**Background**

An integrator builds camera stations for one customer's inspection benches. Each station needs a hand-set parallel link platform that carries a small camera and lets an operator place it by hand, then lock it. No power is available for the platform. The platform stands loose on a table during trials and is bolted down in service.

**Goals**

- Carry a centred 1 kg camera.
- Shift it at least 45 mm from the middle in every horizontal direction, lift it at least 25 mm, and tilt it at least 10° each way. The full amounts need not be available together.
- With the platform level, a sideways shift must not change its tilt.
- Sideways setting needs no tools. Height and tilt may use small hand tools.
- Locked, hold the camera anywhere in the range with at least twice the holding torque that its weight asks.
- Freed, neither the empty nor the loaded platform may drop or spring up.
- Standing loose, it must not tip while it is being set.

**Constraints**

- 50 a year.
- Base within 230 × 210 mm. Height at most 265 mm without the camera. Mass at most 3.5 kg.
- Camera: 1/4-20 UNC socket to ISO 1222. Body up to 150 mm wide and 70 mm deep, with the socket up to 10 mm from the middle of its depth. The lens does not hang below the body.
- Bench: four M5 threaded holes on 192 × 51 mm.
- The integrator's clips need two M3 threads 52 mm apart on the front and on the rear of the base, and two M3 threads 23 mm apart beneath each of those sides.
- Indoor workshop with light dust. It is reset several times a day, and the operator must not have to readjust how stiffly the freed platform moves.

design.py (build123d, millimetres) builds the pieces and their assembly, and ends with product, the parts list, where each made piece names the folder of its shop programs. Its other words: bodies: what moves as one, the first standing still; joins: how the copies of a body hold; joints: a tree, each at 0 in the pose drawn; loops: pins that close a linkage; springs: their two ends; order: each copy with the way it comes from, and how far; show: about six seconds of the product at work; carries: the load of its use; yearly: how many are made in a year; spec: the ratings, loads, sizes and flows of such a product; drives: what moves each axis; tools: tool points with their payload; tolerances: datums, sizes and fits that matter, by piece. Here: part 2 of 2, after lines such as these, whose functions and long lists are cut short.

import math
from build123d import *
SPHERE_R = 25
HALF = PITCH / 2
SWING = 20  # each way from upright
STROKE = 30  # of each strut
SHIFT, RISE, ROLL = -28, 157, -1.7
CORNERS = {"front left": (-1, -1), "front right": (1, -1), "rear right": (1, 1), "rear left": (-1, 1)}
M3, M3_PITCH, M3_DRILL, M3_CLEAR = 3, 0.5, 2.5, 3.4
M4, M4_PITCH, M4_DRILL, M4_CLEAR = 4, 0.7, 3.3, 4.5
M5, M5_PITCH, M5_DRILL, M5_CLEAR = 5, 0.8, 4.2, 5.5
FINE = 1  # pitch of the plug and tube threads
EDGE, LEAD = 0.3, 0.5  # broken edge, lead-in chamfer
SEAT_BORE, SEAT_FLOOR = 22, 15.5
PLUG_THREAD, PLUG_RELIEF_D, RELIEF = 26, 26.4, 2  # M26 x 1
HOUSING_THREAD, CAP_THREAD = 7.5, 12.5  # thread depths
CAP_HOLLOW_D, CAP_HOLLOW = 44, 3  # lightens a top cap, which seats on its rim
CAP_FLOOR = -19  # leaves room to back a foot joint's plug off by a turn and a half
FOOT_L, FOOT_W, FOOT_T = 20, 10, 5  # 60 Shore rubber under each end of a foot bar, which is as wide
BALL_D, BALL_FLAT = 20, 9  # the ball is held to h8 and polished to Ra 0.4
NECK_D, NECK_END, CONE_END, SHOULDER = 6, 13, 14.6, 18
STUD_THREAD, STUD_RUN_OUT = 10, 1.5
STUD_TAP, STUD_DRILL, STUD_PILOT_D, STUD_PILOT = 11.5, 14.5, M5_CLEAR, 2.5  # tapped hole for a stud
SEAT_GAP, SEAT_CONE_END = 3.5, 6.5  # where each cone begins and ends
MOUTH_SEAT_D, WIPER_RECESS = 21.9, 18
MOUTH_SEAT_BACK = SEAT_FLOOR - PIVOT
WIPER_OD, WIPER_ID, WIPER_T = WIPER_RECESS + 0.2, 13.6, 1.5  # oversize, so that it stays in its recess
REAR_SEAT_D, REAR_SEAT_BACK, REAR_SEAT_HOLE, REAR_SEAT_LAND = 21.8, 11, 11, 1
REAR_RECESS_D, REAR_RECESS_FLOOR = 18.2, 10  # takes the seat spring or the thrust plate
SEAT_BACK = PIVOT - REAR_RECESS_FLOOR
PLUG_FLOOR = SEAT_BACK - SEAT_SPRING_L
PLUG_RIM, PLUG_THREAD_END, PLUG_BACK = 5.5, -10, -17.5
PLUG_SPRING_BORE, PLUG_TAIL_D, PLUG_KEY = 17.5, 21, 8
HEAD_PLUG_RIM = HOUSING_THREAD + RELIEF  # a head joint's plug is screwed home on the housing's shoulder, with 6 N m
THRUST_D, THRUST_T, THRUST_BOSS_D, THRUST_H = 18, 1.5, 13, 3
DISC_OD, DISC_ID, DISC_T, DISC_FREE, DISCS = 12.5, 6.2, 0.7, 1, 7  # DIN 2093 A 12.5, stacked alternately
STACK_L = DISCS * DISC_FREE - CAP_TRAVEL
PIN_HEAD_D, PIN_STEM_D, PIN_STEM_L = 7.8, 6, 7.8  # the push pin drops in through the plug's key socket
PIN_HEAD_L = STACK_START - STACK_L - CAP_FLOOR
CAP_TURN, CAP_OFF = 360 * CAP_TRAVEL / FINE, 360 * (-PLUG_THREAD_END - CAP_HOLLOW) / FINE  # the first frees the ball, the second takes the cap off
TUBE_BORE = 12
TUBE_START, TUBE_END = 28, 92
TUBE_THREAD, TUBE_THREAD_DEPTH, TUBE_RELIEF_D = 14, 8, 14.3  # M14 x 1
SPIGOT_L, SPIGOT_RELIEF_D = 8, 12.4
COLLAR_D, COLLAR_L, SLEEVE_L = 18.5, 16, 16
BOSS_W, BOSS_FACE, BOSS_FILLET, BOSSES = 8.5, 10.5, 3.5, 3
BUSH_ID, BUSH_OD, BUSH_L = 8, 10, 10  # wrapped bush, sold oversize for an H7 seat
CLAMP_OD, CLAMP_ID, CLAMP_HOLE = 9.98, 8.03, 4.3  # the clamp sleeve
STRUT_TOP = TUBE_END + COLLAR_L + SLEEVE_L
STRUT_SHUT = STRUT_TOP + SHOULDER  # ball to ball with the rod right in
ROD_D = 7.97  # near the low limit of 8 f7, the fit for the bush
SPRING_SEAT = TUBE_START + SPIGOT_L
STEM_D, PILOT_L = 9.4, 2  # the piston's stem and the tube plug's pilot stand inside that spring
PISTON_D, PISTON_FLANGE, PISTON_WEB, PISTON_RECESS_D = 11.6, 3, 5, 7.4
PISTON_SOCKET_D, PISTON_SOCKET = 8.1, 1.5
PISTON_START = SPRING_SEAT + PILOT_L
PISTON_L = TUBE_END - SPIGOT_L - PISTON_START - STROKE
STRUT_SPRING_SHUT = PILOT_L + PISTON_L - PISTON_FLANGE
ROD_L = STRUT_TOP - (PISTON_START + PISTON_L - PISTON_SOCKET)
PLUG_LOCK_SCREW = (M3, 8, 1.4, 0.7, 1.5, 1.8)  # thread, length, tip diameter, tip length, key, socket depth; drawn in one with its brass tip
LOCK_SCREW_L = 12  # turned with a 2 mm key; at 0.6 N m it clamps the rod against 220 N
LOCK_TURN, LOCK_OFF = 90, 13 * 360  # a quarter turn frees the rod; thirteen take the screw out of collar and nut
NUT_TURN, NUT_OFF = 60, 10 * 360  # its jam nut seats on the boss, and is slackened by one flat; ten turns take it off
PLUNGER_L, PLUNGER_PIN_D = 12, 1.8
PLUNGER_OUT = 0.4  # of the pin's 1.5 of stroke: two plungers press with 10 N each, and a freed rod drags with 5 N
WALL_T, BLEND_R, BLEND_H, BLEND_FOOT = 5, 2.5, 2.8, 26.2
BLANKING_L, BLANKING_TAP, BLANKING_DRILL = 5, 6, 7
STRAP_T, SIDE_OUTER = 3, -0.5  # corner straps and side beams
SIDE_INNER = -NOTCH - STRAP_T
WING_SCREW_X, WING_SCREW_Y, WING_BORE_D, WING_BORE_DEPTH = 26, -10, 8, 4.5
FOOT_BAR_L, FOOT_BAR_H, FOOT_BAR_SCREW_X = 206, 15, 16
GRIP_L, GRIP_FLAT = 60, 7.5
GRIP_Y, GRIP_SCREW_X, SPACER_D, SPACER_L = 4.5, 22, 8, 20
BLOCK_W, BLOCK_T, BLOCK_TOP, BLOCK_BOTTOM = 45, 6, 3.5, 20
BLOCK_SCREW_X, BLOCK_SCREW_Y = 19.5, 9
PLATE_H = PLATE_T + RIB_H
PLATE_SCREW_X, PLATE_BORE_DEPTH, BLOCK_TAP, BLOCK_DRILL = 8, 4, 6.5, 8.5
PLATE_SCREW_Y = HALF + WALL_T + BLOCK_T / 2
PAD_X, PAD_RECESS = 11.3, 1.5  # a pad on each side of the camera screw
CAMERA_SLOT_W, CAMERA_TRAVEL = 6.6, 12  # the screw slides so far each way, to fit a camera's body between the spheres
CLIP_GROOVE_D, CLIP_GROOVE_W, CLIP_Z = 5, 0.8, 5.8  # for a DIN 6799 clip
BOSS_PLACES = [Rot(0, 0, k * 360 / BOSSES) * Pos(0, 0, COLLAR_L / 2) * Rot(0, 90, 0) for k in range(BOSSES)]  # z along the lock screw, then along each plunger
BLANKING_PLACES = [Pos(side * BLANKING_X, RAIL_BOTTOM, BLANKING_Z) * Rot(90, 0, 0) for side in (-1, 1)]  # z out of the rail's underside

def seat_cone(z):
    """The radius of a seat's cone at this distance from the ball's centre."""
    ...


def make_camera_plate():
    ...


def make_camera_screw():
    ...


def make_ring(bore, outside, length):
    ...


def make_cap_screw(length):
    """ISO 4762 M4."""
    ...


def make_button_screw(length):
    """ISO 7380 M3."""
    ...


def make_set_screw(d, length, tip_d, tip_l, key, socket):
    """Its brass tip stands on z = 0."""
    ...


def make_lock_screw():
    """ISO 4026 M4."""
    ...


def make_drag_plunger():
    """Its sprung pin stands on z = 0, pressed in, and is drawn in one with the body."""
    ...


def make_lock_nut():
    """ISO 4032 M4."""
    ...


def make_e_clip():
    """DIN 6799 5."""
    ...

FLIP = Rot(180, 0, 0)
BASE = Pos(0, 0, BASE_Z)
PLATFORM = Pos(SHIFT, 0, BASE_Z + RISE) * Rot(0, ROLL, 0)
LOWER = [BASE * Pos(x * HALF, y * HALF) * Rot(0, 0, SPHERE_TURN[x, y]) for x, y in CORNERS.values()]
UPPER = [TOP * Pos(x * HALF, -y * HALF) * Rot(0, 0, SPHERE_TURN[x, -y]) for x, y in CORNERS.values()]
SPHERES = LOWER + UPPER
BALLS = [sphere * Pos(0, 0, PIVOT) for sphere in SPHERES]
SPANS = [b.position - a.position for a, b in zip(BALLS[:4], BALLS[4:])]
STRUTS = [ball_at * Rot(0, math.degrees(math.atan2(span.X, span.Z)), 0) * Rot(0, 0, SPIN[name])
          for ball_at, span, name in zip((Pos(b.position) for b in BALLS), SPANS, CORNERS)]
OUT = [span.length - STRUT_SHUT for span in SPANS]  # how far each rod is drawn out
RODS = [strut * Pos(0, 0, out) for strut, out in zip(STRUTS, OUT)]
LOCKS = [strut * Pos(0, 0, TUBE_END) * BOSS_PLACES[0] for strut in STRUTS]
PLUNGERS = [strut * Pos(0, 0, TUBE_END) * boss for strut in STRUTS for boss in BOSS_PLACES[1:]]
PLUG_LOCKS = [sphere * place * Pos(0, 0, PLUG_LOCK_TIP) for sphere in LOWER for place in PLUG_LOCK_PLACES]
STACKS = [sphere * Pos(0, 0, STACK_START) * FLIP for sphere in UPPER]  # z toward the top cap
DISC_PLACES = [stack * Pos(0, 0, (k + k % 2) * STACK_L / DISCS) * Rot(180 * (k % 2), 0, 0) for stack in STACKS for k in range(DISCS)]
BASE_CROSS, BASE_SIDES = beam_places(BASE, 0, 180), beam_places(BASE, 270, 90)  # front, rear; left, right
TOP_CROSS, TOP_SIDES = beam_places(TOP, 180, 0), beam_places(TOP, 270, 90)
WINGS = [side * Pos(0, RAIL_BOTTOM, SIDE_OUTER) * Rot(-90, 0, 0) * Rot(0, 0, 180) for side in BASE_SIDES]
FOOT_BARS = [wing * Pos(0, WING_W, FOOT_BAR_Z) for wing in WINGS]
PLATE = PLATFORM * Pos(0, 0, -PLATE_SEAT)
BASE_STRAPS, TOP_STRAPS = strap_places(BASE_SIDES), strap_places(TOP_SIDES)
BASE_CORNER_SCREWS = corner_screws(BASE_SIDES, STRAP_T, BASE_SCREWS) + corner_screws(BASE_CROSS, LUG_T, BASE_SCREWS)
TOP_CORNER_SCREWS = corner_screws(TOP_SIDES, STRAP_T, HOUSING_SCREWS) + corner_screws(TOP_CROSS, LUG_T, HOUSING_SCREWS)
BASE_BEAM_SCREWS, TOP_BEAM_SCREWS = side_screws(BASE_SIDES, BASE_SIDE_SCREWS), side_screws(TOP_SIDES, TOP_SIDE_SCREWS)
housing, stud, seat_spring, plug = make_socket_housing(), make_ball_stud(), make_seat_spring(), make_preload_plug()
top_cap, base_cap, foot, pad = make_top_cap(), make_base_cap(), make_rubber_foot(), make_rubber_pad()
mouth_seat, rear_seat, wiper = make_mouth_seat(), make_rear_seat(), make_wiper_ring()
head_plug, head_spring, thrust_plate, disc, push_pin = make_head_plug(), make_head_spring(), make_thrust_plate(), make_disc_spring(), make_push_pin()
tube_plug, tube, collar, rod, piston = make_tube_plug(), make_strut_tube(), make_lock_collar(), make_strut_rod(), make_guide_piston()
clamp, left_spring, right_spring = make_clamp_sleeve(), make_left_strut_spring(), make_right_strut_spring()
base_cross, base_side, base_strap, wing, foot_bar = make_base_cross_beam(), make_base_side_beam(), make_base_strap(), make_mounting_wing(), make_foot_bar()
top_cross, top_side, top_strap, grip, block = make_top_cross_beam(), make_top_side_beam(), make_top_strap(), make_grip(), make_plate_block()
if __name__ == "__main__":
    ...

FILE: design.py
    bush, spacer, plunger = make_ring(BUSH_ID, BUSH_OD, BUSH_L), make_ring(4.3, SPACER_D, SPACER_L), make_drag_plunger()
    button, lock_screw, plug_lock, lock_nut = make_button_screw(10), make_lock_screw(), make_set_screw(*PLUG_LOCK_SCREW), make_lock_nut()
    stop_screw, wing_screw, grip_screw, blanking_screw = make_cap_screw(12), make_cap_screw(16), make_cap_screw(40), make_button_screw(BLANKING_L)
    assembly = Compound(children=[
        *[at * base_cross for at in BASE_CROSS],  # Base cross beam
        *[at * place * blanking_screw for at in BASE_CROSS for place in BLANKING_PLACES],  # Blanking screw
        *[at * base_side for at in BASE_SIDES],  # Base side beam
        *[at * base_strap for at in BASE_STRAPS],  # Base strap
        *[at * wing for at in WINGS],  # Mounting wing
        *[at * Pos(s * WING_SCREW_X, WING_SCREW_Y, SIDE_INNER + WING_BORE_DEPTH) * FLIP * wing_screw for at in BASE_SIDES for s in (-1, 1)],  # Wing screw
        *[at * housing for at in SPHERES],  # Socket housing
        *[at * base_cap for at in LOWER],  # Base cap
        *[at * foot_bar for at in FOOT_BARS],  # Foot bar
        *[at * Pos(s * FOOT_BAR_SCREW_X, FOOT_W - WING_BORE_DEPTH, FOOT_BAR_H / 2) * Rot(-90, 0, 0) * stop_screw for at in FOOT_BARS for s in (-1, 1)],  # Foot bar screw
        *[at * Pos(s * (FOOT_BAR_L - FOOT_L) / 2, FOOT_W / 2, -FOOT_T) * foot for at in FOOT_BARS for s in (-1, 1)],  # Rubber foot
        *[at * top_cap for at in UPPER],  # Top cap
        *[at * Pos(0, 0, MOUTH_SEAT_BACK - WIPER_T) * wiper for at in BALLS],  # Wiper ring
        *[at * mouth_seat for at in BALLS],  # Mouth seat
        *[at * rear_seat for at in BALLS],  # Rear seat
        *[at * Pos(0, 0, PLUG_FLOOR) * seat_spring for at in LOWER],  # Seat spring
        *[at * plug for at in LOWER],  # Preload plug
        *[at * Pos(0, 0, SEAT_BACK) * FLIP * thrust_plate for at in UPPER],  # Thrust plate
        *[at * Pos(0, 0, PLUG_FLOOR) * head_spring for at in UPPER],  # Head spring
        *[at * disc for at in DISC_PLACES],  # Disc spring
        *[at * head_plug for at in UPPER],  # Head plug
        *[at * Pos(0, 0, STACK_L) * push_pin for at in STACKS],  # Push pin
        *[at * plug_lock for at in PLUG_LOCKS],  # Plug lock screw
        *[at * stud for at in STRUTS],  # Ball stud
        *[at * Pos(0, 0, STRUT_SHUT) * FLIP * stud for at in RODS],  # Ball stud
        *[at * Pos(0, 0, TUBE_START) * tube_plug for at in STRUTS],  # Tube plug
        *[at * Pos(0, 0, TUBE_START) * tube for at in STRUTS],  # Strut tube
        *[at * Pos(0, 0, SPRING_SEAT) * left_spring for at in (STRUTS[0], STRUTS[3])],  # Left strut spring
        *[at * Pos(0, 0, SPRING_SEAT) * right_spring for at in (STRUTS[1], STRUTS[2])],  # Right strut spring
        *[at * Pos(0, 0, TUBE_END) * collar for at in STRUTS],  # Lock collar
        *[at * Pos(0, 0, TUBE_END) * clamp for at in STRUTS],  # Clamp sleeve
        *[at * Pos(0, 0, STRUT_TOP - BUSH_L) * bush for at in STRUTS],  # Rod bush
        *[at * Pos(0, 0, STRUT_TOP) * rod for at in RODS],  # Strut rod
        *[at * Pos(0, 0, PISTON_START) * piston for at in RODS],  # Guide piston
        *[at * Pos(0, 0, STRUT_TOP - ROD_L - PISTON_WEB) * FLIP * stop_screw for at in RODS],  # Stop screw
        *[at * Pos(0, 0, CLAMP_OD / 2 + LOCK_SCREW_L) * lock_screw for at in LOCKS],  # Lock screw
        *[at * Pos(0, 0, BOSS_FACE) * lock_nut for at in LOCKS],  # Lock nut
        *[at * Pos(0, 0, ROD_D / 2) * plunger for at in PLUNGERS],  # Drag plunger
        *[at * Pos(0, 0, BOSS_FACE) * lock_nut for at in PLUNGERS],  # Lock nut
        *[at * top_cross for at in TOP_CROSS],  # Top cross beam
        *[at * top_side for at in TOP_SIDES],  # Top side beam
        *[at * top_strap for at in TOP_STRAPS],  # Top strap
        *[at * button for at in BASE_CORNER_SCREWS],  # Base corner screw
        *[at * button for at in TOP_CORNER_SCREWS],  # Top corner screw
        *[at * button for at in BASE_BEAM_SCREWS],  # Base beam screw
        *[at * button for at in TOP_BEAM_SCREWS],  # Top beam screw
        *[at * Pos(0, GRIP_Y, SIDE_OUTER + SPACER_L + GRIP_FLAT) * Rot(0, 90, 0) * grip for at in TOP_SIDES],  # Grip
        *[at * Pos(s * GRIP_SCREW_X, GRIP_Y, SIDE_OUTER) * spacer for at in TOP_SIDES for s in (-1, 1)],  # Grip spacer
        *[at * Pos(s * GRIP_SCREW_X, GRIP_Y, SIDE_INNER) * FLIP * grip_screw for at in TOP_SIDES for s in (-1, 1)],  # Grip screw
        *[at * Pos(0, 0, WALL_T) * block for at in TOP_CROSS],  # Plate block
        *[at * Pos(s * BLOCK_SCREW_X, BLOCK_SCREW_Y, WALL_T + BLOCK_T) * button for at in TOP_CROSS for s in (-1, 1)],  # Block screw
        PLATE * make_camera_plate(),  # Camera plate-1
        *[PLATE * Pos(x * PLATE_SCREW_X, y * PLATE_SCREW_Y, PLATE_H - PLATE_BORE_DEPTH) * button for x, y in CORNERS.values()],  # Plate screw
        *[PLATE * Pos(s * PAD_X, 0, PLATE_H - PAD_RECESS) * Rot(0, 0, 90) * pad for s in (-1, 1)],  # Rubber pad
        PLATE * make_camera_screw(),  # Camera screw-1
        PLATE * Pos(0, 0, CLIP_Z + 0.05) * Rot(0, 0, 90) * make_e_clip(),  # E-clip-1
    ])


# ---------------------------------------------------------------- product
def copies(piece, *numbers):
    return [f"{piece}-{n}" for n in numbers]


def run(piece, first, last):
    return copies(piece, *range(first, last + 1))


def point(place):
    return [round(v, 4) for v in place.position]


def way(place, local=(0, 0, 1)):
    """A direction of this place, in the product's frame."""
    return [round(v, 6) for v in (place * Pos(*local)).position - place.position]


def thread(male, d, pitch, start, end):
    return {"male": male, "d": d, "pitch": pitch, "from": [0, 0, start], "to": [0, 0, end]}


def made(name, material="aluminium 6061-T6", finish="satin anodised aluminium", **more):
    return {name: {"folder": name.lower().replace(" ", "_"), "material": material, "finish": finish, **more}}


def held(*features, datum=None, planes=(), general="mK"):
    """A piece's tolerances, from (a point on a round face, its size class[, its Ra]). planes: points on the faces that are held closely to the datum."""
    return {"general": f"ISO 2768-{general}", **({"datums": [list(datum)]} if datum else {}),
            "features": [dict(zip(("at", "size", "ra"), (list(at), *rest))) for at, *rest in features] + [{"at": list(at), "place": CLOSE} for at in planes]}


def put(names, direction=None, travel=0):
    return {"put": names, "from": direction, "travel": travel} if direction else {"put": names}


INWARD = (0, 0, -1)
CLOSE = 0.05  # plus or minus, on each length that sets how far a shut top cap presses its disc springs
SEAT_WAIST = round(seat_cone(SEAT_CONE_END), 2)  # cut in one pass with each seat's cone, which is gauged by it and by the seat's front face
STUDS = STRUTS + [rod * Pos(0, 0, STRUT_SHUT) * FLIP for rod in RODS]
LEAN = math.degrees(math.atan2(SPANS[0].X, SPANS[0].Z))
STRUT_SPRINGS = ["Left strut spring-1", "Right strut spring-1", "Right strut spring-2", "Left strut spring-2"]
FRAMES = {"Base": (BASE_CROSS, BASE_SIDES, BASE_STRAPS, BASE_CORNER_SCREWS, BASE_BEAM_SCREWS, 1),
          "Top": (TOP_CROSS, TOP_SIDES, TOP_STRAPS, TOP_CORNER_SCREWS, TOP_BEAM_SCREWS, 5)}  # the last is the number of its first ball joint


def behind_ball(n):
    """What goes into ball joint n after its stud, in order."""
    if n <= 4:
        return [f"{piece}-{n}" for piece in ("Rear seat", "Seat spring", "Preload plug")]
    k = n - 4
    return [f"Rear seat-{n}", f"Thrust plate-{k}", f"Head spring-{k}", *run("Disc spring", (k - 1) * DISCS + 1, k * DISCS), f"Head plug-{k}"]


def joint_parts(n):
    """What stays with the housing of ball joint n."""
    return [f"{piece}-{n}" for piece in ("Socket housing", "Wiper ring", "Mouth seat")] + behind_ball(n)


def at_corner(piece, places, n, first=1):
    """The copies, among these places, that stand at the corner of ball joint n."""
    return [f"{piece}-{k}" for k, place in enumerate(places, first) if (place.position - SPHERES[n - 1].position).length < HALF]


def joint_steps(n):
    """The wiper is pushed into its seat first, and goes into the housing with it."""
    back = way(SPHERES[n - 1], INWARD)
    return [{"group": f"seat {n}", "steps": [put([f"Mouth seat-{n}"]), put([f"Wiper ring-{n}"], way(SPHERES[n - 1]), 10)]},
            put([f"Socket housing-{n}"]), put([f"@seat {n}"], back, 25), put([f"Ball stud-{n}"], way(STUDS[n - 1], INWARD), 45),
            *[put([name], back, 30) for name in behind_ball(n)]]


def corner_steps(frame, n):
    """A ball joint with its strap; a foot joint also takes its cap and its set screws."""
    _, sides, straps, screws, _, _ = FRAMES[frame]
    back, inward = way(SPHERES[n - 1], INWARD), way(sides[n % 4 > 1], INWARD)
    cap = [put([f"Base cap-{n}"], back, 30)] if frame == "Base" else []
    steps = joint_steps(n) + cap + [put(at_corner(f"{frame} strap", straps, n), inward, 15), put(at_corner(f"{frame} corner screw", screws[:len(screws) // 2], n), inward, 15)]
    if frame == "Base":
        steps += [put([f"Plug lock screw-{k}"], way(PLUG_LOCKS[k - 1]), 12) for k in (2 * n - 1, 2 * n)]
    return steps


def end_steps(frame, k):
    """A cross beam with its two corners, screwed while nothing stands opposite."""
    cross, sides, _, screws, _, first = FRAMES[frame]
    corners, half = (first + 2 * k - 2, first + 2 * k - 1), len(screws) // 2
    steps = [*[{"group": f"corner {n}", "steps": corner_steps(frame, n)} for n in corners], put([f"{frame} cross beam-{k}"])]
    if frame == "Base":
        steps += [put(copies("Blanking screw", 2 * k - 1, 2 * k), way(BASE, INWARD), 10)]
    for n in corners:
        steps += [put([f"@corner {n}"], way(sides[n % 4 > 1]), 45), put(at_corner(f"{frame} corner screw", screws[half:], n, half + 1), way(cross[k - 1], INWARD), 15)]
    return steps


def side_steps(frame, k):
    """A side beam with its wing or its grip."""
    pair, beam = (2 * k - 1, 2 * k), FRAMES[frame][1][k - 1]
    if frame == "Base":
        return [put([f"Base side beam-{k}"]), put([f"Mounting wing-{k}"], way(beam), 40), put(copies("Wing screw", *pair), way(beam, INWARD), 25)]
    return [put([f"Top side beam-{k}"]), put(copies("Grip screw", *pair), way(beam, INWARD), 45), put(copies("Grip spacer", *pair), way(beam), 30), put([f"Grip-{k}"], way(beam), 20)]


def frame_steps(frame):
    """Both sides go onto the front end, and the rear end between them. The frame lies on a flat fixture while they are screwed from outside."""
    cross, sides, _, _, screws, first = FRAMES[frame]
    front_left, front_right, rear_right, rear_left = (put(at_corner(f"{frame} beam screw", screws, n), way(sides[n % 4 > 1]), 15) for n in range(first, first + 4))
    return [*[{"group": f"{frame} end {k}", "steps": end_steps(frame, k)} for k in (1, 2)],
            *[{"group": f"{frame} side {k}", "steps": side_steps(frame, k)} for k in (1, 2)],
            put([f"@{frame} end 1"]), put([f"@{frame} side 1"], way(sides[0]), 45), front_left, put([f"@{frame} side 2"], way(sides[1]), 45), front_right,
            put([f"@{frame} end 2"], way(cross[1]), 45), rear_right, rear_left]


def strut_steps(n):
    """The rod takes its piston in a soft collet. Both ends of the tube are tightened at once, between the collar's bosses and the plug's flats."""
    up, down = way(STRUTS[n - 1]), way(STRUTS[n - 1], INWARD)
    steps = [{"group": f"rod {n}", "steps": [put([f"Strut rod-{n}"]), put([f"Guide piston-{n}"], down, 20), put([f"Stop screw-{n}"], down, 30)]},
             put([f"Lock collar-{n}"]), put([f"Clamp sleeve-{n}"], up, 40), put([f"Rod bush-{n}"], up, 15), put([f"@rod {n}"], down, 60)]
    for k in (2 * n - 1, 2 * n):
        steps += [put([f"Drag plunger-{k}"], way(PLUNGERS[k - 1]), 15), put([f"Lock nut-{k + 4}"], way(PLUNGERS[k - 1]), 15)]
    return steps + [put([f"Strut tube-{n}"], down, 70), put([STRUT_SPRINGS[n - 1]], down, 35), put([f"Tube plug-{n}"], down, 15),
                    put([f"Lock screw-{n}"], way(LOCKS[n - 1]), 15), put([f"Lock nut-{n}"], way(LOCKS[n - 1]), 15)]


base_steps, top_steps = frame_steps("Base"), frame_steps("Top")
for k in (1, 2):
    top_steps += [put([f"Plate block-{k}"], way(TOP_CROSS[k - 1]), 20), put(copies("Block screw", 2 * k - 1, 2 * k), way(TOP_CROSS[k - 1]), 15)]
for n in range(1, 5):  # a 3 mm key through the tube plug holds the stop screw, and a 4 mm key through the head plug tightens the stud, to 2.5 N m
    top_steps += [{"group": f"strut {n}", "steps": strut_steps(n)}, put([f"@strut {n}"], way(STRUTS[n - 1], INWARD), 30)]
bar_steps = []
for k in (1, 2):  # once the foot joints' plugs are set and locked
    bar_steps += [{"group": f"foot bar {k}", "steps": [put([f"Foot bar-{k}"]), put(copies("Rubber foot", 2 * k - 1, 2 * k), way(BASE, INWARD), 10)]},
                  put([f"@foot bar {k}"], way(BASE_SIDES[k - 1]), 20), put(copies("Foot bar screw", 2 * k - 1, 2 * k), way(BASE_SIDES[k - 1]), 20)]
plate_steps = [put(["Camera plate-1"]), put(["Camera screw-1"], way(PLATE, INWARD), 20),
               {"put": ["E-clip-1"], "path": [way(PLATE, (0, -9, 0)), way(PLATE, (0, 0, 15))]}, put(run("Rubber pad", 1, 2), way(PLATE), 10)]


def pose(x=0, y=0, length=STRUT_SHUT + STROKE / 2, roll=0, pitch=0):
    """The joint values for a top that is shifted by x and y, with this mean strut length, and tilted."""
    top = Pos(x, y, math.sqrt(length**2 - x**2 - y**2)) * Rot(pitch, roll, 0)
    values = {}
    for k, (name, (sx, sy)) in enumerate(CORNERS.items()):
        span = (top * Pos(sx * HALF, sy * HALF)).position - Vector(sx * HALF, sy * HALF)
        drawn = SPANS[k].normalized()
        across = Vector(-drawn.Z, 0, drawn.X)
        if name != "rear right":
            values[f"{name} slide"] = round(span.length - SPANS[k].length, 2)
        if k < 2:
            values[f"{name} foot.tilt"] = round(-math.degrees(math.atan2(span.Y, span.dot(drawn))), 2)
        if k == 0:
            values[f"{name} foot.lean"] = round(math.degrees(math.asin(span.dot(across) / span.length)), 2)
    return values


def swung(turn, length=152):
    """The level top just short of the end of its swing, in this direction from +x."""
    reach = length * math.sin(math.radians(SWING - 0.7))
    return pose(reach * math.cos(math.radians(turn)), reach * math.sin(math.radians(turn)), length)


def clamped(ball, upright):
    """A ball joint has its whole swing from upright, with struts of one length and the top square to the base."""
    return {**CAPS_OPEN, f"{ball}.tilt": 0, f"{ball}.lean": round(upright, 3), "front left foot.turn": 0, "front left head.turn": 0,
            "front left slide": 0, "front right slide": round(OUT[0] - OUT[1], 3), "rear left slide": 0}


def all_four(joint, turn):
    return {f"{name} {joint}": turn for name in CORNERS}


CAPS_OPEN, NUTS_SLACK, LOOSE = all_four("cap", CAP_TURN), all_four("jam nut", NUT_TURN), all_four("lock", LOCK_TURN)
bodies = {"base": ["Base cross beam-1"]}
joints, loops, springs = [], [], []
for n, (name, strut, out, span) in enumerate(zip(CORNERS, STRUTS, OUT, SPANS), 1):
    upright = math.degrees(math.atan2(span.X, span.Z))
    bodies[f"{name} strut"] = [f"{piece}-{n}" for piece in ("Ball stud", "Tube plug", "Strut tube", "Lock collar", "Rod bush", "Clamp sleeve")] + \
        run("Drag plunger", 2 * n - 1, 2 * n) + run("Lock nut", 2 * n + 3, 2 * n + 4) + [STRUT_SPRINGS[n - 1]]
    bodies[f"{name} rod"] = [f"{piece}-{n}" for piece in ("Strut rod", "Guide piston", "Stop screw")] + [f"Ball stud-{n + 4}"]
    bodies |= {f"{name} lock screw": [f"Lock screw-{n}"], f"{name} jam nut": [f"Lock nut-{n}"], f"{name} cap": [f"Top cap-{n}"]}
    springs += [{"copy": STRUT_SPRINGS[n - 1], "from": [f"{name} strut", point(strut * Pos(0, 0, SPRING_SEAT))],
                 "to": [f"{name} rod", point(strut * Pos(0, 0, SPRING_SEAT + STRUT_SPRING_SHUT + out))]}]
    # Tilt and lean share one round cone: each reaches its end only with the other at upright
    joints += [{"name": f"{name} foot", "type": "ball", "on": "base", "moves": f"{name} strut", "at": point(strut), "axis": way(strut),
                "range": {"tilt": [-SWING, SWING], "lean": [round(upright - SWING, 1), round(upright + SWING, 1)]},
                "after": clamped(f"{name} foot", upright), "holds_by": [f"Rear seat-{n}", f"Ball stud-{n}"]},
               {"name": f"{name} lock", "type": "screw", "on": f"{name} strut", "moves": f"{name} lock screw", "at": point(LOCKS[n - 1]), "axis": way(LOCKS[n - 1]),
                "pitch": M4_PITCH, "range": [0, LOCK_OFF], "after": {f"{name} jam nut": NUT_TURN}, "comes_out": True},
               {"name": f"{name} jam nut", "type": "screw", "on": f"{name} lock screw", "moves": f"{name} jam nut", "at": point(LOCKS[n - 1]), "axis": way(LOCKS[n - 1]),
                "pitch": M4_PITCH, "range": [0, NUT_OFF], "comes_out": True},
               {"name": f"{name} slide", "type": "slide", "on": f"{name} strut", "moves": f"{name} rod", "at": point(strut * Pos(0, 0, STRUT_TOP)), "axis": way(strut),
                "range": [round(-out, 3), round(STROKE - out, 3)], "holds_by": [f"Clamp sleeve-{n}", f"Strut rod-{n}"],
                "after": {**CAPS_OPEN, **NUTS_SLACK, **LOOSE, "front left foot.tilt": 0, "front left foot.lean": round(LEAN, 3), "front left foot.turn": 0, "front left head.tilt": 0, "front left head.lean": round(ROLL - LEAN, 3), "front left head.turn": 0}}]
    if n == 1:
        joints += [{"name": f"{name} head", "type": "ball", "on": f"{name} rod", "moves": "platform", "at": point(BALLS[4]), "axis": way(strut),
                    "range": {"tilt": [-SWING, SWING], "lean": [round(ROLL - upright - SWING, 1), round(ROLL - upright + SWING, 1)]},
                    "after": clamped(f"{name} head", ROLL - upright), "holds_by": ["Rear seat-5", "Ball stud-5"]}]
    else:  # these head joints have the same cone and the same friction as the first
        loops += [{"between": [f"{name} rod", "platform"], "type": "ball", "at": point(BALLS[n + 3]), "axis": way(strut)}]
    joints += [{"name": f"{name} cap", "type": "screw", "on": "platform", "moves": f"{name} cap", "at": point(UPPER[n - 1]), "axis": way(PLATFORM),
                "pitch": FINE, "range": [0, CAP_OFF], "comes_out": True}]
bodies["platform"] = [name for n in range(5, 9) for name in joint_parts(n)] + run("Push pin", 1, 4) + run("Top cross beam", 1, 2) + run("Top side beam", 1, 2) + \
    run("Top strap", 1, 4) + run("Top corner screw", 1, 16) + run("Top beam screw", 1, 8) + run("Grip", 1, 2) + run("Grip spacer", 1, 4) + run("Grip screw", 1, 4) + \
    run("Plate block", 1, 2) + run("Block screw", 1, 4) + run("Plate screw", 1, 4) + run("Rubber pad", 1, 2) + ["Camera plate-1"]
bodies["camera screw"] = ["Camera screw-1", "E-clip-1"]
joints += [{"name": "camera screw", "type": "turn-slide", "on": "platform", "moves": "camera screw", "at": point(PLATE), "axis": way(PLATE, (0, 1, 0)), "about": way(PLATE),
            "range": [-CAMERA_TRAVEL, CAMERA_TRAVEL]}]

product = {
    "name": "Four-strut parallel link platform",
    "yearly": 50,
    "pieces": {
        **made("Base cross beam"), **made("Base side beam"), **made("Mounting wing"), **made("Foot bar"),
        **made("Top cross beam"), **made("Top side beam"), **made("Grip"), **made("Plate block"), **made("Camera plate"),
        **made("Socket housing", threads=[thread(False, PLUG_THREAD, FINE, 0, HOUSING_THREAD)]),
        **made("Top cap", threads=[thread(False, PLUG_THREAD, FINE, -CAP_HOLLOW, -CAP_THREAD)]),
        **made("Base cap"),
        **made("Base strap", "stainless steel 304", "satin stainless steel"), **made("Top strap", "stainless steel 304", "satin stainless steel"),
        **made("Preload plug", "brass C360", "brass", threads=[thread(True, PLUG_THREAD, FINE, PLUG_THREAD_END, PLUG_RIM)]),
        **made("Head plug", "brass C360", "brass", threads=[thread(True, PLUG_THREAD, FINE, PLUG_THREAD_END, HEAD_PLUG_RIM)]),
        **made("Thrust plate", "alloy steel 42CrMo4", "blackened steel"), **made("Push pin", "alloy steel 42CrMo4", "blackened steel"),
        **made("Seat spring", "spring steel", "steel"), **made("Head spring", "spring steel", "steel"),
        **made("Left strut spring", "spring steel", "steel"), **made("Right strut spring", "spring steel", "steel"),
        **made("Ball stud", "alloy steel 42CrMo4", "polished nickel", threads=[thread(True, M5, M5_PITCH, SHOULDER + STUD_RUN_OUT, SHOULDER + STUD_THREAD)]),
        **made("Mouth seat", "acetal (POM)", "black plastic"), **made("Rear seat", "acetal (POM)", "black plastic"),
        **made("Wiper ring", "felt", "black felt"), **made("Rubber pad", "rubber", "black rubber"), **made("Rubber foot", "rubber", "black rubber"),
        **made("Tube plug", threads=[thread(True, TUBE_THREAD, FINE, RELIEF, SPIGOT_L), thread(False, M5, M5_PITCH, SHOULDER - TUBE_START + STUD_PILOT, SHOULDER - TUBE_START + STUD_TAP)]),
        **made("Strut tube", threads=[thread(False, TUBE_THREAD, FINE, 0, TUBE_THREAD_DEPTH),
                                      thread(False, TUBE_THREAD, FINE, TUBE_END - TUBE_START, TUBE_END - TUBE_START - TUBE_THREAD_DEPTH)]),
        **made("Lock collar", threads=[thread(True, TUBE_THREAD, FINE, -RELIEF, -SPIGOT_L),
                                       *[{"male": False, "d": M4, "pitch": M4_PITCH, "from": point(boss * Pos(0, 0, BOSS_FACE)), "to": point(boss * Pos(0, 0, BUSH_OD / 2))} for boss in BOSS_PLACES]]),
        **made("Strut rod", "stainless steel 304", "stainless steel", threads=[thread(False, M5, M5_PITCH, -STUD_PILOT, -STUD_TAP)]),
        **made("Guide piston", "brass C360", "brass"), **made("Clamp sleeve", "brass C360", "brass"),
        **made("Camera screw", "stainless steel 303", "stainless steel"),
        "Rod bush": {"bought": "wrapped composite bush 8 x 10 x 10", "material": "mild steel strip with sintered bronze and PTFE lining", "finish": "tin-plated steel", "grams": 2.12},
        "Drag plunger": {"bought": "spring plunger M4 x 12, acetal pin, slot, stainless, 4 to 12 N", "material": "stainless steel", "finish": "stainless steel", "grams": 0.8,
                         "threads": [thread(True, M4, M4_PITCH, PLUNGER_OUT, PLUNGER_OUT + PLUNGER_L)]},
        "Plug lock screw": {"bought": "set screw with brass tip M3 x 8, socket 1.5", "material": "steel, 45H", "finish": "black steel", "grams": 0.3,
                            "threads": [thread(True, M3, M3_PITCH, PLUG_LOCK_SCREW[3], PLUG_LOCK_SCREW[1])]},
        "Disc spring": {"bought": "disc spring DIN 2093 A, 12.5 x 6.2 x 0.7, 660 N", "material": "spring steel 51CrV4", "finish": "phosphated, dark grey", "grams": 0.51},
        "Grip spacer": {"bought": "aluminium round spacer M4 x 20, plain, outside 8", "material": "aluminium", "finish": "aluminium", "grams": 1.9},
        **{name: {"bought": size, "finish": "stainless steel"} for name, size in {
            "Base corner screw": "ISO7380 M3x10", "Top corner screw": "ISO7380 M3x10", "Base beam screw": "ISO7380 M3x10", "Top beam screw": "ISO7380 M3x10",
            "Block screw": "ISO7380 M3x10", "Plate screw": "ISO7380 M3x10", "Blanking screw": f"ISO7380 M3x{BLANKING_L}", "Lock screw": "ISO4026 M4x12",
            "Stop screw": "ISO4762 M4x12", "Wing screw": "ISO4762 M4x16", "Foot bar screw": "ISO4762 M4x12", "Grip screw": "ISO4762 M4x40", "Lock nut": "ISO4032 M4", "E-clip": "DIN6799 5"}.items()},
    },
    "bodies": bodies,
    # The studs, stop screws, frame screws, head plugs and both ends of each tube are tightened on their shoulders, and go in with thread-locking compound, which isn't listed
    "joins": [*[[f"Rod bush-{n}", f"Lock collar-{n}", "press"] for n in range(1, 5)],
              *[[f"Rubber foot-{n}", f"Foot bar-{(n + 1) // 2}", "glue"] for n in range(1, 5)],
              *[[f"Rubber pad-{n}", "Camera plate-1", "glue"] for n in (1, 2)]],
    "joints": joints,
    "loops": loops,
    "springs": springs,
    "order": [{"group": "base", "steps": base_steps}, put(["@base"]),
              {"group": "upper frame", "steps": top_steps}, put(["@upper frame"], way(STRUTS[0]), 30),
              put(run("Push pin", 1, 4), way(PLATFORM), 20), put(run("Top cap", 1, 4), way(PLATFORM), 20),
              *bar_steps,
              {"group": "camera mount", "steps": plate_steps}, put(["@camera mount"], way(PLATFORM), 40), put(run("Plate screw", 1, 4), way(PLATFORM), 20)],
    "tools": [{"on": "Camera plate-1", "at": point(PLATE * Pos(0, 0, PLATE_H)), "payload_kg": 1}],
    "carries": [{"on": ["Camera plate-1"], "newtons": 10}],
    "drives": [],  # set by hand: there is no motor, cable or board
    # With the caps shut, the joints hold 4.9 N m at a coefficient of 0.05, against 1.4 N m of a 1 kg camera at full lean and stroke
    # With the caps open, 9 N on the grips sways the top; tipping takes 15 N bare and upright, 20 N with the camera, and 12 and 14 N at full lean; against knocks the wings are bolted down
    # Open, the joints drag with 1.6 N m, which holds the top anywhere, bare or with the camera
    # With the locks freed, springs and plungers keep the height
    "show": [{"move": CAPS_OPEN | NUTS_SLACK, "seconds": 0.5},
             {"move": LOOSE, "seconds": 0.3},
             {"move": swung(0), "seconds": 1.2},
             {"move": swung(90), "seconds": 1},
             {"move": swung(270), "seconds": 1.2},
             {"move": pose(length=STRUT_SHUT + STROKE - 1), "seconds": 1},
             {"move": pose(pitch=11), "seconds": 0.8},
             {"move": pose(roll=11), "seconds": 0.8},
             {"move": dict.fromkeys(pose(), 0), "seconds": 1},
             {"move": all_four("lock", 0), "seconds": 0.3},
             {"move": all_four("cap", 0) | all_four("jam nut", 0), "seconds": 0.5}],

    "tolerances": {
        "Socket housing": held(((SEAT_BORE / 2, 0, SEAT_FLOOR - 3), "H8"), datum=(-SPHERE_R + 2, 0, 0), planes=[(SEAT_BORE / 2 - 1, 0, SEAT_FLOOR)]),
        "Ball stud": held(((BALL_D / 2, 0, 0), "h8", 0.4), general="fH"),
        "Mouth seat": held(((MOUTH_SEAT_D / 2, 0, MOUTH_SEAT_BACK - 2), "h10"), ((SEAT_WAIST, 0, (SEAT_CONE_END + MOUTH_SEAT_BACK - WIPER_T) / 2), "JS10"),
                           ((WIPER_RECESS / 2, 0, MOUTH_SEAT_BACK - 1), "H12"), datum=(MOUTH_SEAT_D / 2 - 1, 0, MOUTH_SEAT_BACK), planes=[(MOUTH_SEAT_D / 2 - LEAD, 0, SEAT_GAP)]),
        "Rear seat": held(((REAR_SEAT_D / 2, 0, -REAR_SEAT_BACK / 2), "h10"), ((SEAT_WAIST, 0, -SEAT_CONE_END - REAR_SEAT_LAND / 2), "JS10"),
                          ((REAR_RECESS_D / 2, 0, -REAR_RECESS_FLOOR - EDGE), "H11"), datum=(REAR_RECESS_D / 2 - 1, 0, -REAR_RECESS_FLOOR), planes=[(REAR_SEAT_D / 2 - LEAD, 0, -SEAT_GAP)]),
        **dict.fromkeys(("Preload plug", "Head plug"), held(((SEAT_BORE / 2, 0, 0), "H10"), ((PLUG_SPRING_BORE / 2, 0, PLUG_FLOOR + 3), "H12"))),
        "Thrust plate": held(((THRUST_D / 2, 0, THRUST_T / 2), "h11"), ((DISC_ID / 2, 0, THRUST_H / 2), "H12"),
                             datum=(THRUST_D / 2 - 1, 0, 0), planes=[(THRUST_BOSS_D / 2 - 1, 0, THRUST_H)]),
        "Push pin": held(((PIN_HEAD_D / 2, 0, PIN_HEAD_L / 2), "h11"), ((PIN_STEM_D / 2, 0, -PIN_STEM_L / 2), "h11", 0.8),
                         datum=(0, 0, PIN_HEAD_L), planes=[((PIN_HEAD_D + PIN_STEM_D) / 4, 0, 0)]),
        "Top cap": held(datum=(SPHERE_R - 2, 0, 0), planes=[(0, 0, CAP_FLOOR)]),
        "Strut tube": held(((TUBE_BORE / 2, 0, (TUBE_END - TUBE_START) / 2), "H12")),
        "Lock collar": held(((BUSH_OD / 2, 0, COLLAR_L + SLEEVE_L - BUSH_L / 2), "H7")),
        "Clamp sleeve": held(((CLAMP_OD / 2, 0, COLLAR_L / 4), "js7"), ((CLAMP_ID / 2, 0, COLLAR_L / 4), "H7", 0.8)),
        "Strut rod": held(((ROD_D / 2, 0, -ROD_L / 2), [0, 0.017], 0.4)),
        "Guide piston": held(((PISTON_D / 2, 0, PISTON_L - PISTON_FLANGE / 2), "h11"), ((STEM_D / 2, 0, PISTON_L / 2), "h11"),
                             ((PISTON_SOCKET_D / 2, 0, PISTON_L - PISTON_SOCKET / 2), "H11")),
        "Tube plug": held(((STEM_D / 2, 0, SPIGOT_L + PILOT_L / 2), "h11")),
    },
    "spec": {"grams": 3200,
             "mates": [["Camera screw-1", "1/4-20"]]},
}
